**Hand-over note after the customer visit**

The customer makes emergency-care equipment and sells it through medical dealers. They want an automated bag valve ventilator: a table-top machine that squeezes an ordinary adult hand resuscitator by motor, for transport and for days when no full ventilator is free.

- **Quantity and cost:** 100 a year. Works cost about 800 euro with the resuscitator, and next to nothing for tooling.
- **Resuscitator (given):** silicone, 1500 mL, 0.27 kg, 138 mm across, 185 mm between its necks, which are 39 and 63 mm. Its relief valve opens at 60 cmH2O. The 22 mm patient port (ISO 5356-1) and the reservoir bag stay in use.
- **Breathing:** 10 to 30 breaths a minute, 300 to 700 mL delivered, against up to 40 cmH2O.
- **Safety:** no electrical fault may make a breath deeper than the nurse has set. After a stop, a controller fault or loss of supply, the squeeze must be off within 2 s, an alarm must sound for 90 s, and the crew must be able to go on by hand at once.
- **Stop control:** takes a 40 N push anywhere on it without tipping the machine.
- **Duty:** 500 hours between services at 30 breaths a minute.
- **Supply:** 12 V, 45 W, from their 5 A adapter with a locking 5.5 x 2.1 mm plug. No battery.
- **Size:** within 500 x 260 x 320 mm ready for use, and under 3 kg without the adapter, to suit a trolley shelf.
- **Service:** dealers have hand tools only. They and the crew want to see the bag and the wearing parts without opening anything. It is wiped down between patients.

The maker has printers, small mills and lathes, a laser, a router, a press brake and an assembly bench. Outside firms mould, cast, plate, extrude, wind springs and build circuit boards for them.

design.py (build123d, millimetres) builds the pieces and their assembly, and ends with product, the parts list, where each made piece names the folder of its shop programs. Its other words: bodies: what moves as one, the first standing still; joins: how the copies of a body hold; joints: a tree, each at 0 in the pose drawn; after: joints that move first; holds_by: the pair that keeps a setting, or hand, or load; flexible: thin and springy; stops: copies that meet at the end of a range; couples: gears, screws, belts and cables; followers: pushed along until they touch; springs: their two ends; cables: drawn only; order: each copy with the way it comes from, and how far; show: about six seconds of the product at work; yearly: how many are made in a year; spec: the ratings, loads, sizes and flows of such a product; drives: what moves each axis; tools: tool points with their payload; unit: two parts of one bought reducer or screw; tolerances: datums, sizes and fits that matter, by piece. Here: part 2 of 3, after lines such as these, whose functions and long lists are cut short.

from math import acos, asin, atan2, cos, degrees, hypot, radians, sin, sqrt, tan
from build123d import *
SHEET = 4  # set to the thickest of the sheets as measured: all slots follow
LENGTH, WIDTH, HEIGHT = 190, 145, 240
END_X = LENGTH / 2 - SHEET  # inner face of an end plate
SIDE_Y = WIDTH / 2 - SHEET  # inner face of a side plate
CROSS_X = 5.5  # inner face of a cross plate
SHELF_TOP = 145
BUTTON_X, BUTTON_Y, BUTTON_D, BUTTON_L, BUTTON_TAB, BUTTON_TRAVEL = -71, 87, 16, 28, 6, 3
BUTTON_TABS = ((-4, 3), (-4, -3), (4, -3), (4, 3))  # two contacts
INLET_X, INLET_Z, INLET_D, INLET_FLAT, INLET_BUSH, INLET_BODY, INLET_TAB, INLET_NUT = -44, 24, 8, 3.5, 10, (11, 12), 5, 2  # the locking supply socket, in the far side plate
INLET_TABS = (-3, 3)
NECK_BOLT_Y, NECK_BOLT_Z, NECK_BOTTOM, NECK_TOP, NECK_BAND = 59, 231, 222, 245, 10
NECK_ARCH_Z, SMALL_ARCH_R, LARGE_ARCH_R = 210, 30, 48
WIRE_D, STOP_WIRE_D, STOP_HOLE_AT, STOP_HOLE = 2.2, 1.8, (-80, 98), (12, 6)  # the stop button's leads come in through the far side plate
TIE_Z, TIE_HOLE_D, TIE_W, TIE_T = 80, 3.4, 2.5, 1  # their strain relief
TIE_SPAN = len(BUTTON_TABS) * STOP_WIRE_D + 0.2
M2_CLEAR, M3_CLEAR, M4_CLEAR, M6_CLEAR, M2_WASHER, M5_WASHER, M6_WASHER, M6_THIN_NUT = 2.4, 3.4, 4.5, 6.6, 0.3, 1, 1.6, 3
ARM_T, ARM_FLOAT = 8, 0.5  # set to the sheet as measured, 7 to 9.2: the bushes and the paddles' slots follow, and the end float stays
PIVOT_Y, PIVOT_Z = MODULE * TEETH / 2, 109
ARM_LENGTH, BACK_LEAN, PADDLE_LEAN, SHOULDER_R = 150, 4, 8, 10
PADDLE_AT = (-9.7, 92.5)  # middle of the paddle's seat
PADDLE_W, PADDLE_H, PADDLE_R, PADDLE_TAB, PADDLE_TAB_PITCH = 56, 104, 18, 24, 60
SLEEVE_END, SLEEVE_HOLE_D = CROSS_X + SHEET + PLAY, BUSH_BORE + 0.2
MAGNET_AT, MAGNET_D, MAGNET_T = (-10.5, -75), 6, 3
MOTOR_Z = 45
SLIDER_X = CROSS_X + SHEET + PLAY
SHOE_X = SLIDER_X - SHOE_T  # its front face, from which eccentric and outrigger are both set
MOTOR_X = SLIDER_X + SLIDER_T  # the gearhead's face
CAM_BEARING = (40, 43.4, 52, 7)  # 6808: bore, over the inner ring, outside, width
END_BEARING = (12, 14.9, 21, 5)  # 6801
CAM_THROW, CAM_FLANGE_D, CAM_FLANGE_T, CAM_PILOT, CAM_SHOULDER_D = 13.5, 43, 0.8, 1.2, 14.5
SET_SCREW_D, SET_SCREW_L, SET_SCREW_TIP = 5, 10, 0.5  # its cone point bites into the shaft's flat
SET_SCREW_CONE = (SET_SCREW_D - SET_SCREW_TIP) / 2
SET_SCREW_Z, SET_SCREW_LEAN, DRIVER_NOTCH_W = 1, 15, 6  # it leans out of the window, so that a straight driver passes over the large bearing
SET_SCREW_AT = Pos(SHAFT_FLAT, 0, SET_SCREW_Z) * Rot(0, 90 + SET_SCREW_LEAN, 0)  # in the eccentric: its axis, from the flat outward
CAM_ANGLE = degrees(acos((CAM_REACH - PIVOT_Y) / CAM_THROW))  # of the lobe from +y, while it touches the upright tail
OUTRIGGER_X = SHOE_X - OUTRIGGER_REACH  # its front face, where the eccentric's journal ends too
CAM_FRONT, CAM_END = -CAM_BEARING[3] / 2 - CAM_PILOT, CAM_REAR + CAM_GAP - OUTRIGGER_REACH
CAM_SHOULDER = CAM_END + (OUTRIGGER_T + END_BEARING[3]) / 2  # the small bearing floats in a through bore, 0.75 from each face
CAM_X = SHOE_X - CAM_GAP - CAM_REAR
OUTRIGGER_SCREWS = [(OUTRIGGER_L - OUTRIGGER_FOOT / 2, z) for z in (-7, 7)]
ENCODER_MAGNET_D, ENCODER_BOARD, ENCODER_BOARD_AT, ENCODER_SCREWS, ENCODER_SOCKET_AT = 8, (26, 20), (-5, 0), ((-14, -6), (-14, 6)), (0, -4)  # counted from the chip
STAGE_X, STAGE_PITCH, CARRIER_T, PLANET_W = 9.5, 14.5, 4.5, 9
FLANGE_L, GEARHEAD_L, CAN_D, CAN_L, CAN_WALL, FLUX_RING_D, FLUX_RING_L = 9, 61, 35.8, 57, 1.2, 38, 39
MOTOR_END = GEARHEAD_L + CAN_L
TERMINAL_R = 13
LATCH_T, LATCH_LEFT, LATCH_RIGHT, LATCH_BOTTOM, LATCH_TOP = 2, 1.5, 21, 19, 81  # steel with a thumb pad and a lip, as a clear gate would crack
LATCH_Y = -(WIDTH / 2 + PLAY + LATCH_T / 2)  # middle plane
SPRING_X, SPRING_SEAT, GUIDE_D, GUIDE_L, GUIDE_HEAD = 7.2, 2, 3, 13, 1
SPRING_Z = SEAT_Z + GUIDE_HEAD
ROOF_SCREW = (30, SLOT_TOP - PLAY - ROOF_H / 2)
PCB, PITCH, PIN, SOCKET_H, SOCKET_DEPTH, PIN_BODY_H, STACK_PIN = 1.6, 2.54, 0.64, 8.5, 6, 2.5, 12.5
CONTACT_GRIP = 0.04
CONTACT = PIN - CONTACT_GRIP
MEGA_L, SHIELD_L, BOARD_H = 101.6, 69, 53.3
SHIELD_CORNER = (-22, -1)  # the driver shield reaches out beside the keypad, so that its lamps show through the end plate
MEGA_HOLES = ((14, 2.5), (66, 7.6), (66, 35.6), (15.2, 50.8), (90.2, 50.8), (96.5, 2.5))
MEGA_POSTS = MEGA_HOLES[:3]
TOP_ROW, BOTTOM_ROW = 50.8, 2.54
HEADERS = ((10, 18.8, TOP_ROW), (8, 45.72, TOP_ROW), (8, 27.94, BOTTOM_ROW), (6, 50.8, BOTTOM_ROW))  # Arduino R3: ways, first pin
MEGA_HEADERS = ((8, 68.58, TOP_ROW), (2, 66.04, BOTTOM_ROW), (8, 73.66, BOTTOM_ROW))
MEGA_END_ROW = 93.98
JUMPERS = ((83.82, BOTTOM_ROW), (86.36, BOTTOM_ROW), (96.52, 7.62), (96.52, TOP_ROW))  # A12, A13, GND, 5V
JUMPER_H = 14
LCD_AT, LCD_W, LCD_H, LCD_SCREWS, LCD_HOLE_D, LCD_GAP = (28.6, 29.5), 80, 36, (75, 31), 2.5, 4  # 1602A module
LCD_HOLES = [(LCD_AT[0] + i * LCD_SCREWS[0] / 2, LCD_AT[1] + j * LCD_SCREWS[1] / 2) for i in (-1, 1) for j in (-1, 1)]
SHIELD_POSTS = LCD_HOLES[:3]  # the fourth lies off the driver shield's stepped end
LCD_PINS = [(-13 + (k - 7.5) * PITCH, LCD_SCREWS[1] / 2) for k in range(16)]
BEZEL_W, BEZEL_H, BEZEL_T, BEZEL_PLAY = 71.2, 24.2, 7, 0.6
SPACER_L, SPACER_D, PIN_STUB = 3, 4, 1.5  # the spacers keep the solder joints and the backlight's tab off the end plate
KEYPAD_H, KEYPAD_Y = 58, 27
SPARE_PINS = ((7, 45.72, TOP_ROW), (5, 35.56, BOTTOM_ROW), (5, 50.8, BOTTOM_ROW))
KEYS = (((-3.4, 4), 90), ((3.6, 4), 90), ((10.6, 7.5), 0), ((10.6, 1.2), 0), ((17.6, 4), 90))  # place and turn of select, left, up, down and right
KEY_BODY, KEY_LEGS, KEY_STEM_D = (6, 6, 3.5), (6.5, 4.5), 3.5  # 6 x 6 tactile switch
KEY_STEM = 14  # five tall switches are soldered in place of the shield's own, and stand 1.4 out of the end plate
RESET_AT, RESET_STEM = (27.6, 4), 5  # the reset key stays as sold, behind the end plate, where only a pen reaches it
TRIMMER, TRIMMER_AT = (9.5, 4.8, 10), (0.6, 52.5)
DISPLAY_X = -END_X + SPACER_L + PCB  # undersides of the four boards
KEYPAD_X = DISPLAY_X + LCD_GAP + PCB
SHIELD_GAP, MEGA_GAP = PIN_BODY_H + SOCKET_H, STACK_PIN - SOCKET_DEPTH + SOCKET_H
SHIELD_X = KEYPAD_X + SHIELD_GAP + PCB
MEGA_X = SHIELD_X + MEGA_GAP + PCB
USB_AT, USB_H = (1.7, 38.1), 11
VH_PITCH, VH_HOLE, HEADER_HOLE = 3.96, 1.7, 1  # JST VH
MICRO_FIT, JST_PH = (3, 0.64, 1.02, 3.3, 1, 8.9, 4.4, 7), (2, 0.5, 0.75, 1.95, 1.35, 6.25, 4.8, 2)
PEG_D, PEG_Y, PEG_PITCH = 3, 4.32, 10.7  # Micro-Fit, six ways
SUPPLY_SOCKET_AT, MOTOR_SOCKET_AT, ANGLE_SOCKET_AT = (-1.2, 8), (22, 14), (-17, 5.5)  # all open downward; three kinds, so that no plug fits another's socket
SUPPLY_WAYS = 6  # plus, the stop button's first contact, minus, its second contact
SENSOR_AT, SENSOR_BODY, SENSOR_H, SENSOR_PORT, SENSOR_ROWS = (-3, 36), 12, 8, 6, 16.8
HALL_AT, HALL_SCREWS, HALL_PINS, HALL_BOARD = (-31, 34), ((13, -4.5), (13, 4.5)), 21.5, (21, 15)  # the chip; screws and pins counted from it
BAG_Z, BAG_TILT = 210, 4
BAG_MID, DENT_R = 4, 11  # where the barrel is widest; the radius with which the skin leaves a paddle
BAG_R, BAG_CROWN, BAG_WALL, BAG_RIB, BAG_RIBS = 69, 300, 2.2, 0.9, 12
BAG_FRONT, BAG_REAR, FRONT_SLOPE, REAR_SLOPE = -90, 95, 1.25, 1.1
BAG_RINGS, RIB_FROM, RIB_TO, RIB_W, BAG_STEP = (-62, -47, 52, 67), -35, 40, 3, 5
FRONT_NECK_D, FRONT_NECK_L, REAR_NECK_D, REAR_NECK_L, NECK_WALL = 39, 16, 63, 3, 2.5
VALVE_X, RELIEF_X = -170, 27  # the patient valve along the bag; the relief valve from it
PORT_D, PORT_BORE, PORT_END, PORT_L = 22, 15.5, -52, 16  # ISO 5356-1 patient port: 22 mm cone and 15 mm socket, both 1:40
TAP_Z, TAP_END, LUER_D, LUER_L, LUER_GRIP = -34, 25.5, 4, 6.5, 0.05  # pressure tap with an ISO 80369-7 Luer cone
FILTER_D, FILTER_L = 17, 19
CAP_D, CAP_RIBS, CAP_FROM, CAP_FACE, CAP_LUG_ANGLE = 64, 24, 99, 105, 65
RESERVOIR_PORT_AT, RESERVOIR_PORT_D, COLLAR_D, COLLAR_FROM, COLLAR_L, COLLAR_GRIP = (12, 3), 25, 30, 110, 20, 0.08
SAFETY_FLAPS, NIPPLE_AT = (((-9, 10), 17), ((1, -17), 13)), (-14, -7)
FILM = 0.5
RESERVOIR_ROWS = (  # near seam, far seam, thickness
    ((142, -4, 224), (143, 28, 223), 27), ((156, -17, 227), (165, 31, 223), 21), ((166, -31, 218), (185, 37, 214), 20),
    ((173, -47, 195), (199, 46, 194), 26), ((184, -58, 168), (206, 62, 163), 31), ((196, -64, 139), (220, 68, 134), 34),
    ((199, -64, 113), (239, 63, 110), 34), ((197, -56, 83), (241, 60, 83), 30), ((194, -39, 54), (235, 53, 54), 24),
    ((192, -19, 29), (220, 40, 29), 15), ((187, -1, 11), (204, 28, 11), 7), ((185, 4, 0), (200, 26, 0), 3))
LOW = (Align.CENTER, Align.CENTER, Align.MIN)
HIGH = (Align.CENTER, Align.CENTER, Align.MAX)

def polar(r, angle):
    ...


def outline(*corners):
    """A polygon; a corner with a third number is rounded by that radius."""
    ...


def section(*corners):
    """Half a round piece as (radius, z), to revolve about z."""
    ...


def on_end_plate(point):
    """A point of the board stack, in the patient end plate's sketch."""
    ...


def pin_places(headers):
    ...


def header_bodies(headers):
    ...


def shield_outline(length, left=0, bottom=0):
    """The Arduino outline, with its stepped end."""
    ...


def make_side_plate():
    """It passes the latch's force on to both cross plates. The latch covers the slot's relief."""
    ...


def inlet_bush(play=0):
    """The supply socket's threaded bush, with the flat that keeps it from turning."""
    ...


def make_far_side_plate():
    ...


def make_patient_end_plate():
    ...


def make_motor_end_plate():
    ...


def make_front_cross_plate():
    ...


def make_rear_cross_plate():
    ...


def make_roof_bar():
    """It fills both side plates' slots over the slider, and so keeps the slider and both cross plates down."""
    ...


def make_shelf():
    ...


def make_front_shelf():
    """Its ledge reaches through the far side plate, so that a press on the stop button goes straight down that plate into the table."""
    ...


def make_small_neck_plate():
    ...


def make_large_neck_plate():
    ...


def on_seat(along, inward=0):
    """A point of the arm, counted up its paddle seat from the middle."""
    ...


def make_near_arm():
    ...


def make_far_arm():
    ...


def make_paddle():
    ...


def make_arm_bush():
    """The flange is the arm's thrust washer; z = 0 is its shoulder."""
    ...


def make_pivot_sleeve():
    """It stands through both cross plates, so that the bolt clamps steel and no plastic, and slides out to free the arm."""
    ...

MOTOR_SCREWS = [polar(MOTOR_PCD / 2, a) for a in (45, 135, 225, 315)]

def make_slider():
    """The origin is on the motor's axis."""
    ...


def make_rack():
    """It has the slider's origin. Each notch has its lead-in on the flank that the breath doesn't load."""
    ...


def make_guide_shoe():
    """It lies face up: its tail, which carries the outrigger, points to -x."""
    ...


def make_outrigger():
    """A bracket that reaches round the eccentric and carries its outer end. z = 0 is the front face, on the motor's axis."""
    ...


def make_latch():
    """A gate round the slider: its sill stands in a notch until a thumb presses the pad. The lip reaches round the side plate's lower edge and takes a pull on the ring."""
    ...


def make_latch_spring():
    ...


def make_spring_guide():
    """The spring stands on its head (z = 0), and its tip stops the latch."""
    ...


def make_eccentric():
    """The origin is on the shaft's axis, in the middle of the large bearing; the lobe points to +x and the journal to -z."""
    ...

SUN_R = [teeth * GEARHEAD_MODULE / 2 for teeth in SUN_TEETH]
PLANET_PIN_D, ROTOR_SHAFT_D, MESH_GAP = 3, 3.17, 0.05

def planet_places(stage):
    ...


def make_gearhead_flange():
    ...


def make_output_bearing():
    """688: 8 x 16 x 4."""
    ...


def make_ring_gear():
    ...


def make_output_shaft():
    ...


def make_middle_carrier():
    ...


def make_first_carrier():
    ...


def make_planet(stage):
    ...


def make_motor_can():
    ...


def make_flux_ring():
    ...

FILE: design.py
def make_motor_magnet():
    with BuildPart() as part:
        revolve(section((12.3, 0), (CAN_D / 2 - CAN_WALL, 0), (CAN_D / 2 - CAN_WALL, 32), (12.3, 32)), Axis.Z, 130)
    return part.part


def make_motor_end_cap():
    """z = 0 is the can's rim."""
    r, bore = CAN_D / 2 - CAN_WALL, ROTOR_SHAFT_D / 2 + 0.02
    with BuildPart() as part:
        revolve(section((bore, -1.5), (r, -1.5), (r, 0), (5.5, 0), (5.5, 3.5, 1), (bore, 3.5)), Axis.Z)
        with BuildSketch():
            for angle in (30, 105, 210, 285):
                SlotArc(Edge.make_circle(9.5, start_angle=angle, end_angle=angle + 45), 2.6)
            with Locations((TERMINAL_R, 0), (-TERMINAL_R, 0)):
                Rectangle(0.6, 4)
            with PolarLocations(13.5, 2, 90):
                Circle(1.3)
        extrude(amount=-1.5, mode=Mode.SUBTRACT)
    return part.part


def make_motor_brush():
    """Terminal, leaf and carbon; z = 0 is the can's rim."""
    with BuildPart() as part:
        with BuildSketch(Plane.XZ):
            add(outline((TERMINAL_R + 0.3, 6), (TERMINAL_R - 0.3, 6), (TERMINAL_R - 0.3, -8), (4.1, -8), (4.1, -12), (TERMINAL_R + 0.3, -12)))
        extrude(amount=2, both=True)
        with Locations(Plane.YZ * Pos(0, 4, TERMINAL_R)):
            Cylinder(0.8, 2, mode=Mode.SUBTRACT)
    return part.part


def make_motor_rotor():
    """Pinion, shaft, five-slot armature with its windings, and commutator; z = 0 is the can's front."""
    pinion = STAGE_X + 2 * STAGE_PITCH + CARRIER_T + 0.3 - GEARHEAD_L
    shaft, sun = ROTOR_SHAFT_D / 2, SUN_R[2] - MESH_GAP
    with BuildPart() as part:
        with BuildSketch(Plane.XY.offset(8)):
            Circle(11.9)
            with PolarLocations(11.9, 5):
                Rectangle(5, 2, mode=Mode.SUBTRACT)
        extrude(amount=27)
        revolve(section((0, pinion), (sun, pinion), (sun, pinion + PLANET_W), (shaft, pinion + PLANET_W), (shaft, 1.7), (3, 1.7), (3, 3), (9, 3, 3), (9, 40, 3), (4, 40), (4, CAN_L - 5),
                        (3, CAN_L - 5), (3, CAN_L - 1.7), (shaft, CAN_L - 1.7), (shaft, CAN_L + 4.5), (0, CAN_L + 4.5)), Axis.Z)
    return part.part


# ================================================================ boards (z = 0 is the underside)
def make_driver_shield():
    pegs = [(SUPPLY_SOCKET_AT[0] + side * PEG_PITCH / 2, SUPPLY_SOCKET_AT[1] - PEG_Y) for side in (-1, 1)]
    with BuildPart() as part:
        with BuildSketch():
            add(shield_outline(SHIELD_L, *SHIELD_CORNER))
            for places, d in ((pin_places(HEADERS), HEADER_HOLE), (pegs, PEG_D), (SHIELD_POSTS, 2.2), (MEGA_POSTS, 2.7)):
                with Locations(*places):
                    Circle(d / 2, mode=Mode.SUBTRACT)
            with Locations(MOTOR_SOCKET_AT), GridLocations(VH_PITCH, 1, 2, 1):
                Circle(VH_HOLE / 2, mode=Mode.SUBTRACT)
            for place, ways, (pitch, _, hole, *_) in ((SUPPLY_SOCKET_AT, SUPPLY_WAYS, MICRO_FIT), (ANGLE_SOCKET_AT, 3, JST_PH)):
                with Locations(place), GridLocations(pitch, 1, ways, 1):
                    Circle(hole / 2, mode=Mode.SUBTRACT)
        extrude(amount=PCB)
    return part.part


def make_stacking_header(ways):
    """The origin is pin 1, on top of the board."""
    pins = pin_places([(ways, 0, 0)])
    with BuildPart() as part:
        extrude(header_bodies([(ways, 0, 0)]), amount=SOCKET_H)
        with Locations(*pins):
            Box(PIN, PIN, PCB + STACK_PIN, align=HIGH)
        with Locations(*[(x, y, SOCKET_H) for x, y in pins]):
            Box(CONTACT, CONTACT, SOCKET_DEPTH, align=HIGH, mode=Mode.SUBTRACT)
    return part.part


def make_power_socket():
    """JST VH side-entry header; the origin is between its pins, on top of the board."""
    with BuildPart() as part:
        with Locations((0, -3.5, 0)):
            Box(7.9, 3.2, 8.5, align=LOW)
        with BuildSketch(Plane.YZ):
            add(outline((0.55, -3.5), (0.55, 4.8), (-12.5, 4.8), (-12.5, 3.7), (-0.55, 3.7), (-0.55, -3.5)))
        pin = extrude(amount=0.55, both=True, mode=Mode.PRIVATE)
        with GridLocations(VH_PITCH, 1, 2, 1):
            add(pin)
        with Locations((0, -8, 7.5)):  # the key and catch
            Box(5, 7, 1, align=LOW)
    return part.part


def make_power_plug():
    with BuildPart() as part:
        with Locations((0, -10.6, 0.5)):
            Box(7.9, 11, 7, align=LOW)
        with Locations((0, -8.8, 4.25)), GridLocations(VH_PITCH, 1, 2, 1):
            Box(1.1 - CONTACT_GRIP, 7.4, 1.1 - CONTACT_GRIP, mode=Mode.SUBTRACT)
    return part.part


def make_keyed_socket(kind, ways, pegs=0):
    """A side-entry header that opens to -y; the origin is in the middle of its row of pins, on top of the board."""
    pitch, pin, _, wall, back, mouth, height, _ = kind
    width, toward_mouth = (ways - 1) * pitch + 2 * wall, (Align.CENTER, Align.MAX, Align.CENTER)
    with BuildPart() as part:
        with Locations((0, back, height / 2)):
            Box(width, back + mouth, height, align=toward_mouth)
        with Locations((0, -1, height / 2)):
            Box(width - 1.2, mouth, height - 1.2, align=toward_mouth, mode=Mode.SUBTRACT)
            with Locations((0, 0, height / 2)):  # the key's slot
                Box(1.6, mouth, 2, align=toward_mouth, mode=Mode.SUBTRACT)
            with GridLocations(pitch, 1, ways, 1):
                Box(pin, mouth - 2, pin, align=toward_mouth)
        with GridLocations(pitch, 1, ways, 1):
            Box(pin, pin, 2 * PCB, align=HIGH)
        if pegs:
            with Locations((0, -PEG_Y)), GridLocations(PEG_PITCH, 1, pegs, 1):
                Cylinder(PEG_D / 2 - 0.05, 2 * PCB, align=HIGH)
    return part.part


def make_keyed_plug(kind, ways):
    """It has its socket's origin."""
    pitch, pin, _, wall, _, mouth, height, out = kind
    length, toward_mouth = mouth - 1 + out, (Align.CENTER, Align.MAX, Align.CENTER)
    with BuildPart() as part:
        with Locations((0, -1, height / 2)):
            Box((ways - 1) * pitch + 2 * wall - 1.4, length, height - 1.4, align=toward_mouth)
            with Locations((0, 0, height / 2)):  # key and latch
                Box(1.4, length, 2, align=toward_mouth)
            with GridLocations(pitch, 1, ways, 1):
                Box(pin - CONTACT_GRIP, mouth - 1.5, pin - CONTACT_GRIP, align=toward_mouth, mode=Mode.SUBTRACT)
    return part.part


def make_pressure_sensor():
    with BuildPart() as part:
        Box(SENSOR_BODY, SENSOR_BODY, SENSOR_H, align=LOW)
        chamfer(part.edges().group_by(Axis.Z)[-1], 1)
        with Locations(Plane(origin=(-SENSOR_BODY / 2, 0, SENSOR_H / 2), z_dir=(-1, 0, 0))):
            Cylinder(1.6, SENSOR_PORT, align=LOW)
            Cylinder(0.7, SENSOR_PORT, align=LOW, mode=Mode.SUBTRACT)
        with GridLocations(PITCH, 1, 4, 1):
            Box(1, SENSOR_ROWS + 1.6, 0.3, align=LOW)
    return part.part


def make_controller():
    end_rows = [(MEGA_END_ROW + k * PITCH, TOP_ROW - n * PITCH) for k in range(2) for n in range(18)]
    with BuildPart() as part:
        with BuildSketch():
            add(shield_outline(MEGA_L))
            with Locations(*MEGA_HOLES):
                Circle(1.6, mode=Mode.SUBTRACT)
        extrude(amount=PCB)
        with BuildSketch(Plane.XY.offset(PCB)):
            add(header_bodies(HEADERS + MEGA_HEADERS))
            with Locations((MEGA_END_ROW + PITCH / 2, TOP_ROW - 8.5 * PITCH)):
                Rectangle(2 * PITCH, 18 * PITCH)
        extrude(amount=SOCKET_H)
        with Locations(*[(x, y, PCB + SOCKET_H) for x, y in pin_places(HEADERS + MEGA_HEADERS) + end_rows]):
            Box(CONTACT, CONTACT, SOCKET_DEPTH, align=HIGH, mode=Mode.SUBTRACT)
        with Locations(*pin_places(HEADERS + MEGA_HEADERS), *end_rows):  # solder joints
            Cone(PIN / 2, HEADER_HOLE - 0.1, PIN_STUB, align=HIGH)
        for x, y, size in ((51, 27, (14, 14, 1.2)), (20, 36, (5, 5, 1)), (8, 19, (6.5, 7, 2.3)), (73, 28, (6, 6, 4)), (4.7, 7.6, (13.2, 9, 11))):  # chips, reset key, jack
            with Locations((x, y, PCB)):
                Box(*size, align=LOW)
        with Locations((19, 9, PCB), (26, 9, PCB)):
            Cylinder(3.1, 5.5, align=LOW)
        with Locations(Plane(origin=(-2, 7.6, PCB + 6.5), z_dir=(1, 0, 0))):
            Cylinder(3.1, 9, align=LOW, mode=Mode.SUBTRACT)
    return part.part


def make_usb_socket():
    with BuildPart() as part:
        Box(16, 12, USB_H, align=LOW)
        with Locations((-4, 0, USB_H / 2)):
            Box(8, 8.5, 7.8, mode=Mode.SUBTRACT)
            Box(8, 5.6, 3.2)
    return part.part


def make_keypad_shield():
    with BuildPart() as part:
        with Locations((LCD_AT[0], KEYPAD_Y, 0)):
            Box(LCD_W, KEYPAD_H, PCB, align=LOW)
        extrude(header_bodies(HEADERS), amount=-PIN_BODY_H)
        with Locations(*[(x, y, PCB + PIN_STUB) for x, y in pin_places(HEADERS)]):
            Box(PIN, PIN, PIN_STUB + PCB + PIN_BODY_H + SOCKET_DEPTH, align=HIGH)
        with Locations(*[(x, y + (PITCH if y > KEYPAD_Y else 2 * PITCH), 0) for x, y in pin_places(SPARE_PINS)]):  # rows of spare solder holes
            Hole(HEADER_HOLE / 2)
        with Locations(*[(x, y, PCB) for x, y in LCD_HOLES]):  # spacers under the display
            Cylinder(SPACER_D / 2, LCD_GAP, align=LOW)
            Hole(LCD_HOLE_D / 2)
        with Locations(*[(LCD_AT[0] + x, LCD_AT[1] + y, PCB) for x, y in LCD_PINS]):
            Box(PITCH, PITCH, LCD_GAP, align=LOW)
            Box(PIN, PIN, LCD_GAP + PCB + PIN_STUB, align=LOW)
        with Locations(*[Location(place, turn) for place, turn in KEYS]), GridLocations(*KEY_LEGS, 2, 2):
            Hole(HEADER_HOLE / 2)
        with Locations((*RESET_AT, PCB)):
            Box(*KEY_BODY, align=LOW)
            Cylinder(KEY_STEM_D / 2, RESET_STEM, align=LOW)
    return part.part


def make_key_switch():
    """z = 0 is the top of the board."""
    with BuildPart() as part:
        Box(*KEY_BODY, align=LOW)
        with Locations((0, 0, KEY_BODY[2])):
            Cone(KEY_STEM_D / 2, KEY_STEM_D / 2 - 0.2, KEY_STEM - KEY_BODY[2], align=LOW)
        with Locations((0, 0, 1.5)), GridLocations(*KEY_LEGS, 2, 2):
            Box(0.6, 0.7, 1.5 + 2 * PCB, align=HIGH)
    return part.part


def make_display_board():
    with BuildPart() as part:
        with BuildSketch():
            Rectangle(LCD_W, LCD_H)
            with GridLocations(*LCD_SCREWS, 2, 2):
                Circle(LCD_HOLE_D / 2, mode=Mode.SUBTRACT)
            with Locations(*LCD_PINS):
                Circle(HEADER_HOLE / 2, mode=Mode.SUBTRACT)
        extrude(amount=PCB)
    return part.part


def make_backlight():
    """The white end of the light guide, beside the bezel."""
    with BuildPart() as part:
        with BuildSketch():
            add(outline((BEZEL_W / 2, -9), (LCD_W / 2, -5, 2), (LCD_W / 2, 5, 2), (BEZEL_W / 2, 9)))
        extrude(amount=2.5)
    return part.part


def make_display():
    with BuildPart() as part:
        with BuildSketch():
            RectangleRounded(BEZEL_W, BEZEL_H, 1)
        extrude(amount=BEZEL_T)
        with BuildSketch(Plane.XY.offset(BEZEL_T)):
            RectangleRounded(64.5, 15, 1)
        extrude(amount=-0.6, mode=Mode.SUBTRACT)
    return part.part


def make_trimmer():
    with BuildPart() as part:
        Box(*TRIMMER, align=LOW)
        with Locations((-3.4, 1, TRIMMER[2])):
            Cylinder(1.1, 1.5, align=LOW)
    return part.part


def make_jumper_plug():
    with BuildPart() as part:
        Box(2.5, 2.5, JUMPER_H, align=LOW)
        Box(PIN, PIN, SOCKET_DEPTH, align=HIGH)
    return part.part


def make_hall_module():
    """The origin is under the chip."""
    with BuildPart() as part:
        with Locations((3 + HALL_BOARD[0] / 2, 0, 0)):
            Box(*HALL_BOARD, PCB, align=LOW)
        Box(3, 4, 1.5, align=LOW)
        with Locations((2.5, 0, 0.6)), GridLocations(1, 1.27, 1, 3):
            Box(3, 0.4, 0.4, align=LOW)
        with Locations((HALL_PINS, 0, PCB)):
            Box(PITCH, 4 * PITCH, PIN_BODY_H, align=LOW)
            with GridLocations(1, PITCH, 1, 4):
                Box(PIN, PIN, PIN_BODY_H + SOCKET_DEPTH, align=LOW)
        with Locations((HALL_PINS + PITCH / 2, 0, PCB)):  # the wall that keys the plug
            Box(0.8, 3 * PITCH, PIN_BODY_H + SOCKET_DEPTH, align=(Align.MIN, Align.CENTER, Align.MIN))
        with Locations((6.5, 3, PCB)):
            Box(4, 5, 1.5, align=LOW)
        with Locations(*[(x, y, PCB) for x, y in HALL_SCREWS]):
            Hole(1.2)
    return part.part


def make_hall_plug():
    with BuildPart() as part:
        Box(PITCH - 0.1, 4 * PITCH, JUMPER_H, align=LOW)
        with Locations((0.5, 0)), GridLocations(1, 3.5 * PITCH, 1, 2):  # key ribs
            Box(PITCH, 0.8, JUMPER_H, align=LOW)
        with Locations((-PITCH / 2, 0)):
            Box(1, 2 * PITCH, JUMPER_H, align=LOW)
        with GridLocations(1, PITCH, 1, 4):
            Box(CONTACT, CONTACT, SOCKET_DEPTH, align=LOW, mode=Mode.SUBTRACT)
    return part.part


def make_encoder_module():
    """The origin is under the board, where the chip faces the magnet."""
    socket = make_keyed_socket(JST_PH, 3)
    with BuildPart() as part:
        with Locations(ENCODER_BOARD_AT):
            Box(*ENCODER_BOARD, PCB, align=LOW)
        with Locations(*[(x, y, PCB) for x, y in ENCODER_SCREWS]):
            Hole(1.1)
        Box(5, 4, 1.5, align=HIGH)
        with Locations((*ENCODER_SOCKET_AT, PCB)):
            add(socket)
    return part.part


def make_stop_switch():
    """z = 0 is the panel's outer face."""
    r = BUTTON_D / 2
    with BuildPart() as part:
        revolve(section((0, -BUTTON_L), (r - 0.5, -BUTTON_L, 1), (r - 0.5, -12), (r, -12), (r, 0), (r + 2, 0), (r + 2, 2, 0.5), (r - 1, 2), (r - 1, 6), (4.1, 6), (4.1, 0), (5.1, 0),
                        (5.1, -2.5 - BUTTON_TRAVEL), (0, -2.5 - BUTTON_TRAVEL)), Axis.Z)
        with Locations(*[(x, y, -BUTTON_L) for x, y in BUTTON_TABS]):
            Box(2.8, 0.5, BUTTON_TAB, align=HIGH)
    return part.part


def make_stop_head():
    """The mushroom, which stays down until it is turned."""
    under = 6 + BUTTON_TRAVEL
    with BuildPart() as part:
        revolve(section((0, -2), (5, -2), (5, 0), (4, 0), (4, under), (12, under, 1), (12, under + 7, 4), (0, under + 8)), Axis.Z)
    return part.part


def make_supply_inlet():
    """Panel socket for a 5.5 x 2.1 barrel plug, whose ring screws on the bush in front of the nut. z = 0 is the panel's inner face."""
    with BuildPart() as part:
        extrude(inlet_bush(), amount=INLET_BUSH, dir=(0, 0, 1))
        Cylinder(INLET_BODY[0] / 2, INLET_BODY[1], align=HIGH)
        with Locations((0, 0, INLET_BUSH)):
            Hole(5.6 / 2, INLET_BUSH + 2)
        with Locations((0, 0, -2)):
            Cylinder(1, INLET_BUSH, align=LOW)
        with Locations(*[(x, 0, -INLET_BODY[1]) for x in INLET_TABS]):
            Box(0.5, 2.8, INLET_TAB, align=HIGH)
    return part.part


# ================================================================ resuscitator
# Duckbill, exhalation disc, relief spring, flaps and seal
def blend(a, b, width):
    """The smaller of two radii, with the crease between them rounded."""
    return min(a, b) - max(width - abs(a - b), 0) ** 2 / (4 * width)

def bag_radius(z, angle, inset=0):
    """The bag's skin: a barrel between two cones, flattened by the paddles and the shelves."""
    front = FRONT_NECK_D / 2 - 1 + FRONT_SLOPE * (z - BAG_FRONT) - inset * hypot(1, FRONT_SLOPE)
    rear = REAR_NECK_D / 2 - 1 + REAR_SLOPE * (BAG_REAR - z) - inset * hypot(1, REAR_SLOPE)
    r = blend(blend(BAG_R - (z - BAG_MID) ** 2 / BAG_CROWN - inset, front, 14), rear, 10)
    across, up = polar(1, angle)
    height, lean = BAG_Z + z * sin(radians(BAG_TILT)), tan(radians(PADDLE_LEAN))
    face = on_seat(0, SHEET)
    beside = max(abs(z) - PADDLE_W / 2, 0)
    room = PIVOT_Y - face[0] + (height - PIVOT_Z - face[1]) * lean + beside ** 2 / (2 * DENT_R) - BAG_RIB - inset * hypot(1, beside / DENT_R)
    if abs(across) > up * lean:
        r = blend(r, room / (abs(across) - up * lean), 10)
    if up < 0:
        r = blend(r, (height - SHELF_TOP - BAG_RIB - inset) / -up, 3)
    return r


def on_bag(z, angle, inset):
    return *polar(bag_radius(z, angle, inset), angle), z


def bag_section(z, points, inset=0):
    skin = [on_bag(z, 360 * k / points, inset) for k in range(points)]
    return Face(Wire([Edge.make_spline(skin, periodic=True, parameters=list(range(points + 1)))]))


def rib_section(z, angle):
    """A lengthwise rib, rooted in the middle of the wall."""
    half = degrees(RIB_W / 2 / BAG_R)
    return Face(Wire.make_polygon([on_bag(z, angle + side * half, inset) for side, inset in ((-1, BAG_WALL / 2), (-1, -BAG_RIB), (1, -BAG_RIB), (1, BAG_WALL / 2))]))


def make_bag():
    with BuildPart() as part:
        loft([bag_section(z, 72) for z in range(BAG_FRONT, BAG_REAR + 1, BAG_STEP)])
        for z in BAG_RINGS:
            loft([bag_section(z + side * RIB_W / 2, 72, -BAG_RIB) for side in (-1, 0, 1)])
        for k in range(BAG_RIBS):
            loft([rib_section(z, 360 * k / BAG_RIBS) for z in range(RIB_FROM, RIB_TO + 1, BAG_STEP)])
        with Locations((0, 0, BAG_FRONT + 3)):
            Cylinder(FRONT_NECK_D / 2, FRONT_NECK_L + 3, align=HIGH)
            Cylinder(FRONT_NECK_D / 2 + BAG_RIB, 4, align=HIGH)  # the bead at the neck's root
        with Locations((0, 0, BAG_REAR - 4)):
            Cylinder(REAR_NECK_D / 2, REAR_NECK_L + 4, align=LOW)
        loft([bag_section(z, 36, BAG_WALL) for z in range(BAG_FRONT, BAG_REAR + 1, BAG_STEP)], mode=Mode.SUBTRACT)
        with Locations((0, 0, BAG_FRONT + 5)):
            Cylinder(FRONT_NECK_D / 2 - NECK_WALL, FRONT_NECK_L + 5, align=HIGH, mode=Mode.SUBTRACT)
        with Locations((0, 0, BAG_REAR - 5)):
            Cylinder(REAR_NECK_D / 2 - NECK_WALL, REAR_NECK_L + 5, align=LOW, mode=Mode.SUBTRACT)
    return part.part


NECK_END = BAG_FRONT - FRONT_NECK_L
INTAKE_END = BAG_REAR + REAR_NECK_L


def make_neck_connector():
    r = FRONT_NECK_D / 2 - NECK_WALL
    with BuildPart() as part:
        revolve(section((12, NECK_END - 3), (r + 2, NECK_END - 3, 0.8), (r + 2, NECK_END), (r, NECK_END), (r, BAG_FRONT), (r - 2, BAG_FRONT), (r - 2, NECK_END + 2), (14, NECK_END + 2),
                        (14, BAG_FRONT - 2), (12, BAG_FRONT - 2)), Axis.Z)
    return part.part


def make_valve_housing():
    """z is up through the patient port, x runs toward the bag."""
    joint = NECK_END - 3 - VALVE_X
    with BuildPart() as part:
        revolve(section((0, 6), (13, 6), (13.3, 8), (15.8, 8, 0.6), (16.8, -12), (23, -12, 1), (23, -16.5), (21.5, -16.5), (21.5, -24), (0, -24)), Axis.Z)
        revolve(outline((12, 0), (12, 7.6), (joint - 20, 8.5), (joint - 20, 12.5, 1), (joint - 14, 12.5), (joint - 14, 14.5, 0.8), (joint - 8, 14.5), (joint - 8, 15.7, 0.6), (joint - 6, 15.7, 0.6),
                        (joint - 6, 14.5), (joint - 3, 14.5), (joint - 3, 19, 1), (joint, 19), (joint, 12), (joint + 14, 12), (joint + 14, 0)), Axis.X)
        with Locations((RELIEF_X, 0, 0)):
            Cylinder(8, 17, align=LOW)
        revolve(section((0, 4.5), (14.3, 4.5), (15, -14), (18, -14), (18, -24), (0, -24)), Axis.Z, mode=Mode.SUBTRACT)
        revolve(outline((0, 0), (0, 4.2), (14, 4.2), (18, 6.3), (joint - 18, 6.8), (joint - 14, 10), (joint + 14, 10), (joint + 14, 0)), Axis.X, mode=Mode.SUBTRACT)
        with Locations((RELIEF_X, 0, 0)):
            Cylinder(3.5, 17, align=LOW, mode=Mode.SUBTRACT)
        with Locations((RELIEF_X, 0, 10)):
            Cylinder(6.3, 7, align=LOW, mode=Mode.SUBTRACT)
    return part.part


def make_valve_cap():
    r, bore = PORT_D / 2, PORT_BORE / 2
    with BuildPart() as part:
        revolve(section((bore, PORT_END), (r, PORT_END), (r + PORT_L / 80, PORT_END + PORT_L), (r, -31), (22.5, -31, 1), (22.5, -25.5), (23.5, -25.5, 0.5), (23.5, -17, 0.5), (21.5, -17),
                        (21.5, -24.8), (18, -24.8), (18, -29), (r - 1, -29), (r - 1, -24.8), (bore + 0.75, -24.8), (bore - PORT_L / 80, PORT_END + PORT_L)), Axis.Z)
        with Locations((0, 0, -29.5)), PolarLocations(22.5, 18):  # grip nubs
            Cylinder(0.8, 4, align=LOW)
        with Locations((0, 0, -31)), PolarLocations(14.5, 8):  # exhaust ports
            Cylinder(2.4, 2, align=LOW, mode=Mode.SUBTRACT)
        with Locations(Plane(origin=(0, TAP_END, TAP_Z), z_dir=(0, 1, 0))):
            Cylinder(LUER_D / 2, TAP_END - bore - 1.5, align=HIGH)
            Cylinder(1, TAP_END, align=HIGH, mode=Mode.SUBTRACT)
    return part.part


def make_sense_filter():
    """A water-repellent disc filter that keeps condensate and germs out of the sense tube, and is changed with the bag. z = 0 is its socket's mouth."""
    socket, disc = (LUER_D - LUER_GRIP) / 2, LUER_L + 1
    with BuildPart() as part:
        revolve(section((socket, 0), (2.8, 0), (2.8, disc), (FILTER_D / 2, disc + 1, 0.5), (FILTER_D / 2, disc + 4, 0.5), (LUER_D / 2, disc + 5), (LUER_D / 2 - 0.2, FILTER_L), (1, FILTER_L),
                        (1, disc + 3.5), (6.5, disc + 3), (6.5, disc + 2), (socket, disc + 1.5)), Axis.Z)
    return part.part


def make_duckbill():
    with BuildPart() as part:
        Cylinder(21, 0.8, align=HIGH)
        for inset, mode in ((0, Mode.ADD), (0.7, Mode.SUBTRACT)):
            with BuildSketch():
                Ellipse(7.9 - inset, 7.8 - inset)
            with BuildSketch(Plane.XY.offset(-11)):
                Ellipse(7 - inset, 3.2 - inset)
            loft(mode=mode)
    return part.part


def make_exhalation_disc():
    with BuildPart() as part:
        Cylinder(17.6, 0.6, align=HIGH)
        Hole(PORT_D / 2)
    return part.part


def make_relief_cap():
    with BuildPart() as part:
        revolve(section((8, 13), (10, 13, 0.6), (10, 17.5), (12, 17.5, 0.6), (12, 23, 1), (3, 23), (3, 21), (8, 21)), Axis.Z)
        with Locations((0, 0, 17)), PolarLocations(5.8, 4):
            Cylinder(1.2, 6, align=LOW, mode=Mode.SUBTRACT)
    return part.part


def make_relief_stem():
    with BuildPart() as part:
        revolve(section((0, 3), (2, 4), (2, 10), (5.5, 10), (5.5, 12), (2.9, 12), (2.9, 27.5), (8.5, 27.5, 0.8), (8.5, 32.5, 1), (0, 32.5)), Axis.Z)
    return part.part


def make_relief_spring():
    with BuildPart() as part:
        Cylinder(4.2, 9, align=LOW)
        Hole(3.7)
    return part.part


def make_intake_body():
    r = REAR_NECK_D / 2 - NECK_WALL
    with BuildPart() as part:
        revolve(section((1.5, BAG_REAR - 2), (r, BAG_REAR - 2), (r, INTAKE_END), (CAP_D / 2, INTAKE_END), (CAP_D / 2, CAP_FROM), (r, CAP_FROM), (r, CAP_FROM + 1), (r - 1.2, CAP_FROM + 1),
                        (r - 1.2, CAP_FROM + 3), (r, CAP_FROM + 3), (r, CAP_FACE - 2), (r - 3, CAP_FACE - 2), (r - 3, BAG_REAR), (1.5, BAG_REAR)), Axis.Z)
        with Locations((0, 0, BAG_REAR)), PolarLocations(10, 6):
            Hole(4, 2)
    return part.part


def make_flap(d):
    """A silicone disc with a boss and a stiffened rim, on a centre pin."""
    with BuildPart() as part:
        revolve(section((0, -1.4), (2, -1.4, 0.4), (2, -0.8), (d / 2 - 1.2, -0.6), (d / 2 - 1.2, -1.2), (d / 2, -1.2, 0.4), (d / 2, 0), (1.5, 0), (1.5, 2), (2.2, 2), (1, 4), (0, 4)), Axis.Z)
    return part.part


def make_o_ring():
    with BuildPart() as part:
        Torus(28.4, 0.75)
    return part.part


def make_intake_cap():
    r, bore = CAP_D / 2, REAR_NECK_D / 2 - NECK_WALL
    with BuildPart() as part:
        revolve(section((0, CAP_FACE - 2), (bore, CAP_FACE - 2), (bore, CAP_FROM), (r, CAP_FROM), (r, CAP_FACE), (r - 1, CAP_FACE), (r - 1, CAP_FACE + 3, 1.5), (r - 4, CAP_FACE + 3),
                        (r - 4, CAP_FACE + 1.5), (r - 6, CAP_FACE + 1.5), (r - 6, CAP_FACE), (0, CAP_FACE)), Axis.Z)
        with Locations((0, 0, CAP_FROM + 0.5)), PolarLocations(r, CAP_RIBS):
            Box(2.4, 4, 5, align=LOW)
        with Locations((*polar(r - 5, CAP_LUG_ANGLE), CAP_FACE)):
            Cylinder(1.8, 5, align=LOW)
        with Locations((*RESERVOIR_PORT_AT, CAP_FACE - 2)):
            Cylinder(RESERVOIR_PORT_D / 2, 22, align=LOW)
            Cylinder(RESERVOIR_PORT_D / 2 - 1.8, 22, align=LOW, mode=Mode.SUBTRACT)
        with Locations((*NIPPLE_AT, CAP_FACE - 2)):  # oxygen nipple, 6 mm
            Cone(3.5, 3, 18, align=LOW)
            Cylinder(2.3, 22, align=LOW)
            Cylinder(1.5, 22, align=LOW, mode=Mode.SUBTRACT)
        for place, d in SAFETY_FLAPS:
            with Locations((*place, CAP_FACE)):  # a guard ring
                Cylinder(d / 2 + 1.5, 1, align=LOW)
                Cylinder(d / 2 + 0.4, 1, align=LOW, mode=Mode.SUBTRACT)
            with Locations((*place, CAP_FACE - 2)):
                Cylinder(1.5, 2, align=LOW, mode=Mode.SUBTRACT)
                with PolarLocations(d / 4 + 0.6, 4):
                    Cylinder(d / 9, 2, align=LOW, mode=Mode.SUBTRACT)
    return part.part


def make_reservoir_collar():
    r, bore = COLLAR_D / 2, (RESERVOIR_PORT_D - COLLAR_GRIP) / 2
    with BuildPart() as part:
        revolve(section((bore, 0), (r + 0.8, 0, 0.6), (r + 0.8, 3), (r, 3), (r, COLLAR_L, 0.6), (bore, COLLAR_L)), Axis.Z)
    return part.part


def pillow(near, far, thickness, way, inset):
    """A section of the reservoir: a round back, and a front that rises to a fold."""
    middle, across = (near + far) / 2, (far - near).normalized()
    plane = Plane(origin=middle, x_dir=across, z_dir=way - across * way.dot(across))
    a, b = (far - near).length / 2, thickness / 2
    full = b / a
    a, b = a - inset * min(1 / full, 4), b - inset
    x, y = a * (0.5 + (sqrt(0.5) - 0.5) * full), b * (0.56 + (sqrt(0.5) - 0.56) * full)
    arcs = (((-a, 0), (0, -b), (a, 0)), ((a, 0), (x, y), (0, b)), ((0, b), (-x, y), (-a, 0)))
    return Face(Wire([Edge.make_three_point_arc(*[plane.from_local_coords(p) for p in arc]) for arc in arcs]))


def make_reservoir():
    """Hanging limp from its collar to the table; the origin is the collar's mouth."""
    side = Vector(0, COLLAR_D / 2 - 1.5, 0)
    rows = [(-side, side, 2 * side.Y)] + [(Vector(near) - RESERVOIR_AT, Vector(far) - RESERVOIR_AT, t) for near, far, t in RESERVOIR_ROWS]
    spine = [(near + far) / 2 for near, far, t in rows]
    ways = [Vector(cos(radians(BAG_TILT)), 0, sin(radians(BAG_TILT))), *[b - a for a, b in zip(spine, spine[2:])], Vector(0, 0, -1)]
    with BuildPart() as part:
        loft([pillow(*row, way, 0) for row, way in zip(rows, ways)])
        lift = Vector(0, 0, 2)
        rows[-1] = (rows[-1][0] + lift, rows[-1][1] + lift, rows[-1][2])
        loft([pillow(*row, way, FILM) for row, way in zip(rows, ways)], mode=Mode.SUBTRACT)
    return part.part


# ================================================================ standard parts
def make_cap_screw(d, length, head_d, key):
    with BuildPart() as part:
        Cylinder(head_d / 2, d, align=LOW)
        chamfer(part.edges().sort_by(Axis.Z)[-1], d / 12)
        Cylinder(d / 2, length, align=HIGH)
        chamfer(part.edges().sort_by(Axis.Z)[0], d / 10)
        with BuildSketch(Plane.XY.offset(d)):
            RegularPolygon(key / 2, 6, major_radius=False)
        extrude(amount=-0.55 * d, mode=Mode.SUBTRACT)
    return part.part


def make_countersunk_screw(length):
    """M3."""
    with BuildPart() as part:
        revolve(section((0, 0), (3.36, 0), (1.5, -1.86), (1.5, 0.3 - length), (1.2, -length), (0, -length)), Axis.Z)
        with BuildSketch():
            RegularPolygon(1, 6, major_radius=False)
        extrude(amount=-1.3, mode=Mode.SUBTRACT)
    return part.part


def make_set_screw():
    """ISO 4027, with a cone point of 90 degrees."""
    with BuildPart() as part:
        Cylinder(SET_SCREW_D / 2, SET_SCREW_L, align=HIGH)
        chamfer(part.edges().sort_by(Axis.Z)[0], SET_SCREW_CONE)
        with BuildSketch():
            RegularPolygon(SET_SCREW_D / 4, 6, major_radius=False)
        extrude(amount=-3, mode=Mode.SUBTRACT)
    return part.part


def make_pan_screw(d, length, head_d):
    head = 0.8 * d
    with BuildPart() as part:
        revolve(section((0, head), (head_d / 2, head, head / 2), (head_d / 2, 0), (d / 2, 0), (d / 2, 0.12 * d - length), (0.38 * d, -length), (0, -length)), Axis.Z)
        with Locations((0, 0, head)), PolarLocations(0, 2, 0, 180):
            Box(d, d / 4, head / 2, align=HIGH, mode=Mode.SUBTRACT)
    return part.part


def make_inner_ring(bore, over, outside, width):
    with BuildPart() as part:
        Cylinder(over / 2, width, align=LOW)
        Hole(bore / 2)
    return part.part


def make_outer_ring(bore, over, outside, width):
    """With its balls and shields."""
    with BuildPart() as part:
        land = (outside - (over - bore)) / 2
        revolve(section((over / 2, 0.3), (land, 0.3), (land, 0), (outside / 2, 0, 0.3), (outside / 2, width, 0.3), (land, width), (land, width - 0.3), (over / 2, width - 0.3)), Axis.Z)
    return part.part


def make_post(d, flats, length):
    """A hexagon that is tapped right through: a standoff or a plain nut."""
    with BuildPart() as part:
        with BuildSketch():
            RegularPolygon(flats / 2, 6, major_radius=False)
        extrude(amount=length)
        Hole(d / 2)
    return part.part


def make_nut(d, flats, height, collar=0):
    r = flats / 2
    with BuildPart() as part:
        with BuildSketch():
            RegularPolygon(r, 6, major_radius=False)
        extrude(amount=height)
        revolve(section((0, 0), (r - 0.1, 0), (r + 1, 0.6), (r + 1, height - 0.6), (r - 0.1, height), (0, height)), Axis.Z, mode=Mode.INTERSECT)
        if collar:
            with Locations((0, 0, height)):
                Cone(r - 0.25, 0.8 * r, collar, align=LOW)
        Hole(d / 2)
    return part.part


def make_washer(bore, d, thickness):
    with BuildPart() as part:
        Cylinder(d / 2, thickness, align=LOW)
        Hole(bore / 2)
    return part.part


def make_cable_tie():
    """Drawn tight through the far side plate and round the stop button's leads, with its tail cut off; the origin is on the plate's outer face."""
    across = SHEET + STOP_WIRE_D + 0.1
    with BuildPart() as part:
        with BuildSketch():
            with Locations((0, -across / 2)):
                RectangleRounded(TIE_SPAN + 2 * TIE_T, across + 2 * TIE_T, TIE_T)
                Rectangle(TIE_SPAN, across, mode=Mode.SUBTRACT)
        extrude(amount=TIE_W / 2, both=True)
        with Locations((0, -across - 2)):
            Box(4.5, 3.6, 4.5)
    return part.part


def make_magnet(d):
    with BuildPart() as part:
        Cylinder(d / 2, MAGNET_T, align=LOW)
        chamfer(part.edges().filter_by(GeomType.CIRCLE), 0.2)
    return part.part


# ================================================================ places
def toward_rear(x, y=0, z=0):
    """The piece's z along +x, its x along +y, its y up."""
    return Pos(x, y, z) * Plane.YZ.location


def toward_front(x, y=0, z=0):
    """The piece's z along -x, its x along -y, its y up."""
    return Pos(x, y, z) * Rot(0, 0, 180) * Plane.YZ.location


def on_board(x, point=(0, 0), lift=0):
    return toward_front(x - lift, *on_end_plate(point))


def spot(place, *point):
    return list((place * Pos(*point)).position)


NEAR_ARM_AT = toward_rear(-ARM_T / 2, -PIVOT_Y, PIVOT_Z)
FAR_ARM_AT = toward_front(ARM_T / 2, PIVOT_Y, PIVOT_Z)
PADDLE_ON_ARM = Pos(*PADDLE_AT, ARM_T / 2) * Rot(0, 0, PADDLE_LEAN) * Rot(0, 90, 0)
MOTOR_AT = toward_rear(MOTOR_X, 0, MOTOR_Z)
SHAFT_AT = MOTOR_AT * Rot(0, 0, CAM_ANGLE)
CAM_AT = toward_rear(CAM_X, 0, MOTOR_Z) * Rot(0, 0, CAM_ANGLE)
CAM_RING_AT = CAM_AT * Pos(CAM_THROW, 0, -CAM_BEARING[3] / 2)
END_RING_AT = toward_rear(CAM_X + CAM_SHOULDER - END_BEARING[3], 0, MOTOR_Z)
ENCODER_AT = toward_front(OUTRIGGER_X - SPACER_L, 0, MOTOR_Z)
ENCODER_PLUG_AT = ENCODER_AT * Pos(*ENCODER_SOCKET_AT, PCB)
SUPPLY_PLUG_AT, MOTOR_PLUG_AT, ANGLE_PLUG_AT = [on_board(SHIELD_X, place, PCB) for place in (SUPPLY_SOCKET_AT, MOTOR_SOCKET_AT, ANGLE_SOCKET_AT)]
SENSOR_PLACE = on_board(SHIELD_X, SENSOR_AT, PCB) * Rot(0, 0, -90)
BUTTON_AT = Pos(BUTTON_X, BUTTON_Y, SHELF_TOP)
INLET_AT = Pos(INLET_X, SIDE_Y, INLET_Z) * Rot(0, 0, 180) * Plane.XZ.location
HALL_PLACE = toward_front(-CROSS_X - SHEET, *HALL_AT)
BAG_AXIS = Pos(0, 0, BAG_Z) * Rot(0, -BAG_TILT, 0)
BAG_AT = BAG_AXIS * Plane.YZ.location
VALVE_AT = BAG_AXIS * Pos(VALVE_X, 0, 0)
RELIEF_AT = VALVE_AT * Pos(RELIEF_X, 0, 0)
FILTER_AT = VALVE_AT * Pos(0, TAP_END - LUER_L, TAP_Z) * Rot(-90, 0, 0)
RESERVOIR_AT = Vector(spot(BAG_AT, *RESERVOIR_PORT_AT, COLLAR_FROM + COLLAR_L))
STAGES = [STAGE_X + k * STAGE_PITCH for k in range(3)]
PIVOTS = (-PIVOT_Y, PIVOT_Y)
NECK_BOLTS = [(side, y) for side in (-1, 1) for y in (-NECK_BOLT_Y, NECK_BOLT_Y)]


def outward(side, x, y, z):
    """The piece's z points away from the middle of the frame."""
    return toward_rear(x, y, z) if side > 0 else toward_front(-x, y, z)


if __name__ == "__main__":
    key, paddle, bush, sleeve = make_key_switch(), make_paddle(), make_arm_bush(), make_pivot_sleeve()
    neck_bolt, head_nut, neck_washer, neck_nut = make_cap_screw(6, 25, 10, 5), make_nut(6, 10, M6_THIN_NUT), make_washer(6.4, 12, M6_WASHER), make_nut(6, 10, 5.2, 1.8)
    pivot_bolt, pivot_washer, pivot_nut = make_cap_screw(5, 30, 8.5, 4), make_washer(5.3, 10, M5_WASHER), make_nut(5, 8, 4.7, 1.5)
    motor_screw, outrigger_screw, display_screw = make_countersunk_screw(14), make_cap_screw(4, 25, 7, 3), make_pan_screw(2, 20, 4)
    m2_short, m2_long, hall_washer, spacer = make_pan_screw(2, 6, 4), make_pan_screw(2, 8, 4), make_washer(2.2, 5, M2_WASHER), make_washer(2.2, SPACER_D, SPACER_L)
    shield_post, mega_post, mega_screw = make_post(2, 4, SHIELD_GAP), make_post(2.5, 4.5, MEGA_GAP), make_pan_screw(2.5, 6, 5)
    bearing, small_planet, large_planet, magnet, brush = make_output_bearing(), make_planet(0), make_planet(2), make_motor_magnet(), make_motor_brush()
    header_8, angle_plug, jumper = make_stacking_header(8), make_keyed_plug(JST_PH, 3), make_jumper_plug()
    assembly = Compound(children=[
        Pos(0, -SIDE_Y, 0) * Plane.XZ.location * make_side_plate(),  # Side plate-1
        Pos(0, WIDTH / 2, 0) * Plane.XZ.location * make_far_side_plate(),  # Far side plate-1
        toward_rear(-LENGTH / 2) * make_patient_end_plate(),  # Patient end plate-1
        toward_rear(END_X) * make_motor_end_plate(),  # Motor end plate-1
        toward_rear(-CROSS_X - SHEET) * make_front_cross_plate(),  # Front cross plate-1
        toward_rear(CROSS_X) * make_rear_cross_plate(),  # Rear cross plate-1
        toward_rear(CROSS_X + SHEET, 0, ROOF_SCREW[1]) * make_roof_bar(),  # Roof bar-1
        toward_rear(CROSS_X + 2 * SHEET, *ROOF_SCREW) * m2_long,  # Roof screw-1
        Pos(-CROSS_X, 0, SHELF_TOP - SHEET) * Rot(0, 0, 180) * make_front_shelf(),  # Front shelf-1
        Pos(CROSS_X, 0, SHELF_TOP) * Rot(180, 0, 0) * make_shelf(),  # Shelf-1
        toward_rear(-END_X, 0, NECK_ARCH_Z) * make_small_neck_plate(),  # Small neck plate-1
        toward_rear(END_X - SHEET, 0, NECK_ARCH_Z) * make_large_neck_plate(),  # Large neck plate-1
        *[outward(side, LENGTH / 2 + M6_THIN_NUT, y, NECK_BOLT_Z) * neck_bolt for side, y in NECK_BOLTS],  # Neck bolt
        *[outward(side, LENGTH / 2, y, NECK_BOLT_Z) * head_nut for side, y in NECK_BOLTS],  # Head nut
        *[outward(side, END_X - SHEET - M6_WASHER, y, NECK_BOLT_Z) * neck_washer for side, y in NECK_BOLTS],  # Neck washer
        *[outward(-side, SHEET + M6_WASHER - END_X, y, NECK_BOLT_Z) * neck_nut for side, y in NECK_BOLTS],  # Neck nut
        NEAR_ARM_AT * make_near_arm(),  # Near arm-1
        FAR_ARM_AT * make_far_arm(),  # Far arm-1
        *[place * PADDLE_ON_ARM * paddle for place in (NEAR_ARM_AT, FAR_ARM_AT)],  # Paddle
        *[outward(-side, -ARM_T / 2, y, PIVOT_Z) * bush for y in PIVOTS for side in (-1, 1)],  # Arm bush
        NEAR_ARM_AT * Pos(*MAGNET_AT) * make_magnet(MAGNET_D),  # Tail magnet-1
        *[toward_rear(0, y, PIVOT_Z) * sleeve for y in PIVOTS],  # Pivot sleeve
        *[toward_front(-SLEEVE_END - M5_WASHER, y, PIVOT_Z) * pivot_bolt for y in PIVOTS],  # Pivot bolt
        *[outward(side, SLEEVE_END, y, PIVOT_Z) * pivot_washer for side in (-1, 1) for y in PIVOTS],  # Pivot washer
        *[toward_rear(SLEEVE_END + M5_WASHER, y, PIVOT_Z) * pivot_nut for y in PIVOTS],  # Pivot nut
        toward_rear(SLIDER_X, 0, MOTOR_Z) * make_slider(),  # Slider-1
        toward_rear(SLIDER_X, 0, MOTOR_Z) * make_rack(),  # Rack-1
        toward_front(SLIDER_X, 0, MOTOR_Z) * make_guide_shoe(),  # Guide shoe-1
        *[toward_front(SHOE_X + 0.04, y, MOTOR_Z + z) * motor_screw for y, z in MOTOR_SCREWS],  # Motor screw
        Pos(0, LATCH_Y + LATCH_T / 2, 0) * Plane.XZ.location * make_latch(),  # Latch-1
        Pos(SPRING_X, LATCH_Y, SPRING_Z) * make_latch_spring(),  # Latch spring-1
        Pos(SPRING_X, LATCH_Y, SPRING_Z) * make_spring_guide(),  # Spring guide-1
        CAM_AT * make_eccentric(),  # Eccentric-1
        CAM_AT * SET_SCREW_AT * Pos(0, 0, SET_SCREW_L + SET_SCREW_TIP / 2 * tan(radians(SET_SCREW_LEAN))) * make_set_screw(),  # Set screw-1
        CAM_RING_AT * make_inner_ring(*CAM_BEARING),  # Cam inner ring-1
        CAM_RING_AT * make_outer_ring(*CAM_BEARING),  # Cam outer ring-1
        END_RING_AT * make_inner_ring(*END_BEARING),  # End inner ring-1
        END_RING_AT * make_outer_ring(*END_BEARING),  # End outer ring-1
        toward_rear(OUTRIGGER_X, 0, MOTOR_Z) * make_outrigger(),  # Outrigger-1
        *[toward_front(OUTRIGGER_X, y, MOTOR_Z + z) * outrigger_screw for y, z in OUTRIGGER_SCREWS],  # Outrigger screw
        CAM_AT * Pos(0, 0, CAM_END) * make_magnet(ENCODER_MAGNET_D),  # Encoder magnet-1
        ENCODER_AT * make_encoder_module(),  # Encoder module-1
        *[ENCODER_AT * Pos(x, y, -SPACER_L) * spacer for x, y in ENCODER_SCREWS],  # Encoder spacer
        *[ENCODER_AT * Pos(x, y, PCB) * m2_long for x, y in ENCODER_SCREWS],  # Encoder screw
        MOTOR_AT * make_gearhead_flange(),  # Gearhead flange-1
        *[MOTOR_AT * Pos(0, 0, z) * bearing for z in (-1, 5)],  # Output bearing
        MOTOR_AT * make_ring_gear(),  # Ring gear-1
        SHAFT_AT * make_output_shaft(),  # Output shaft-1
        SHAFT_AT * Pos(0, 0, STAGES[1]) * make_middle_carrier(),  # Middle carrier-1
        SHAFT_AT * Pos(0, 0, STAGES[2]) * make_first_carrier(),  # First carrier-1
        *[SHAFT_AT * Pos(x, y, STAGES[k] + CARRIER_T + 0.3) * small_planet for k in (0, 1) for x, y in planet_places(k)],  # Small planet
        *[SHAFT_AT * Pos(x, y, STAGES[2] + CARRIER_T + 0.3) * large_planet for x, y in planet_places(2)],  # Large planet
        MOTOR_AT * Pos(0, 0, GEARHEAD_L) * make_motor_can(),  # Motor can-1
        MOTOR_AT * Pos(0, 0, GEARHEAD_L + 1.5) * make_flux_ring(),  # Flux ring-1
        *[MOTOR_AT * Pos(0, 0, GEARHEAD_L + 5.5) * Rot(0, 0, turn) * magnet for turn in (25, 205)],  # Motor magnet
        MOTOR_AT * Pos(0, 0, GEARHEAD_L) * make_motor_rotor(),  # Motor rotor-1
        MOTOR_AT * Pos(0, 0, MOTOR_END) * make_motor_end_cap(),  # Motor end cap-1
        *[MOTOR_AT * Pos(0, 0, MOTOR_END) * Rot(0, 0, turn) * brush for turn in (0, 180)],  # Motor brush
        on_board(KEYPAD_X) * make_keypad_shield(),  # Keypad shield-1
        *[on_board(KEYPAD_X, place, PCB) * Rot(0, 0, turn) * key for place, turn in KEYS],  # Key switch
        on_board(DISPLAY_X, LCD_AT) * make_display_board(),  # Display board-1
        on_board(DISPLAY_X, LCD_AT, PCB) * make_display(),  # Display-1
        on_board(DISPLAY_X, LCD_AT, PCB) * make_backlight(),  # Backlight-1
        on_board(KEYPAD_X, TRIMMER_AT, PCB) * make_trimmer(),  # Contrast trimmer-1
        *[on_board(-LENGTH / 2, hole) * display_screw for hole in LCD_HOLES],  # Display screw
        *[on_board(DISPLAY_X, hole, PCB) * spacer for hole in LCD_HOLES],  # Display spacer
        toward_rear(KEYPAD_X, *on_end_plate(LCD_HOLES[-1])) * make_post(2, 4, 1.6),  # Display nut-1

        *[on_board(SHIELD_X, hole, PCB) * shield_post for hole in SHIELD_POSTS],  # Shield post
        *[toward_rear(SHIELD_X, *on_end_plate(hole)) * m2_short for hole in SHIELD_POSTS],  # Shield screw
        *[on_board(MEGA_X, hole, PCB) * Rot(0, 0, 30) * mega_post for hole in MEGA_POSTS],  # Controller post
        *[outward(side, x, *on_end_plate(hole)) * mega_screw for side, x in ((-1, PCB - SHIELD_X), (1, MEGA_X)) for hole in MEGA_POSTS],  # Controller screw
        on_board(SHIELD_X) * make_driver_shield(),  # Driver shield-1
        on_board(SHIELD_X, HEADERS[0][1:], PCB) * make_stacking_header(10),  # Ten-way header-1
        *[on_board(SHIELD_X, header[1:], PCB) * header_8 for header in HEADERS[1:3]],  # Eight-way header
        on_board(SHIELD_X, HEADERS[3][1:], PCB) * make_stacking_header(6),  # Six-way header-1
        MOTOR_PLUG_AT * make_power_socket(),  # Power socket-1
        MOTOR_PLUG_AT * make_power_plug(),  # Power plug-1
        SUPPLY_PLUG_AT * make_keyed_socket(MICRO_FIT, SUPPLY_WAYS, pegs=2),  # Supply socket-1
        SUPPLY_PLUG_AT * make_keyed_plug(MICRO_FIT, SUPPLY_WAYS),  # Supply plug-1
        ANGLE_PLUG_AT * make_keyed_socket(JST_PH, 3),  # Encoder socket-1
        *[place * angle_plug for place in (ANGLE_PLUG_AT, ENCODER_PLUG_AT)],  # Encoder plug
        SENSOR_PLACE * make_pressure_sensor(),  # Pressure sensor-1
        BUTTON_AT * make_stop_switch(),  # Stop switch-1
        BUTTON_AT * make_stop_head(),  # Stop head-1
        BUTTON_AT * Pos(0, 0, -SHEET - 3) * make_post(BUTTON_D, 19, 3),  # Stop nut-1
        on_board(MEGA_X) * make_controller(),  # Controller-1
        on_board(MEGA_X, USB_AT, PCB) * make_usb_socket(),  # USB socket-1
        *[on_board(MEGA_X, place, PCB + SOCKET_H) * jumper for place in JUMPERS],  # Jumper plug
        HALL_PLACE * make_hall_module(),  # Hall module-1
        *[HALL_PLACE * Pos(x, y, PCB) * hall_washer for x, y in HALL_SCREWS],  # Hall washer
        *[HALL_PLACE * Pos(x, y, PCB + M2_WASHER) * m2_short for x, y in HALL_SCREWS],  # Hall screw
        HALL_PLACE * Pos(HALL_PINS, 0, PCB + PIN_BODY_H) * make_hall_plug(),  # Hall plug-1
        Pos(STOP_HOLE_AT[0], WIDTH / 2, TIE_Z) * make_cable_tie(),  # Cable tie-1
        INLET_AT * make_supply_inlet(),  # Supply inlet-1
        INLET_AT * Pos(0, 0, SHEET) * make_post(INLET_D, 11, INLET_NUT),  # Inlet nut-1
        BAG_AT * make_bag(),  # Bag-1
        BAG_AT * make_neck_connector(),  # Neck connector-1
        VALVE_AT * make_valve_housing(),  # Valve housing-1
        VALVE_AT * make_valve_cap(),  # Valve cap-1
        FILTER_AT * make_sense_filter(),  # Sense filter-1
        VALVE_AT * Pos(0, 0, -24) * make_duckbill(),  # Duckbill-1
        VALVE_AT * Pos(0, 0, -31) * make_exhalation_disc(),  # Exhalation disc-1
        RELIEF_AT * make_relief_cap(),  # Relief cap-1
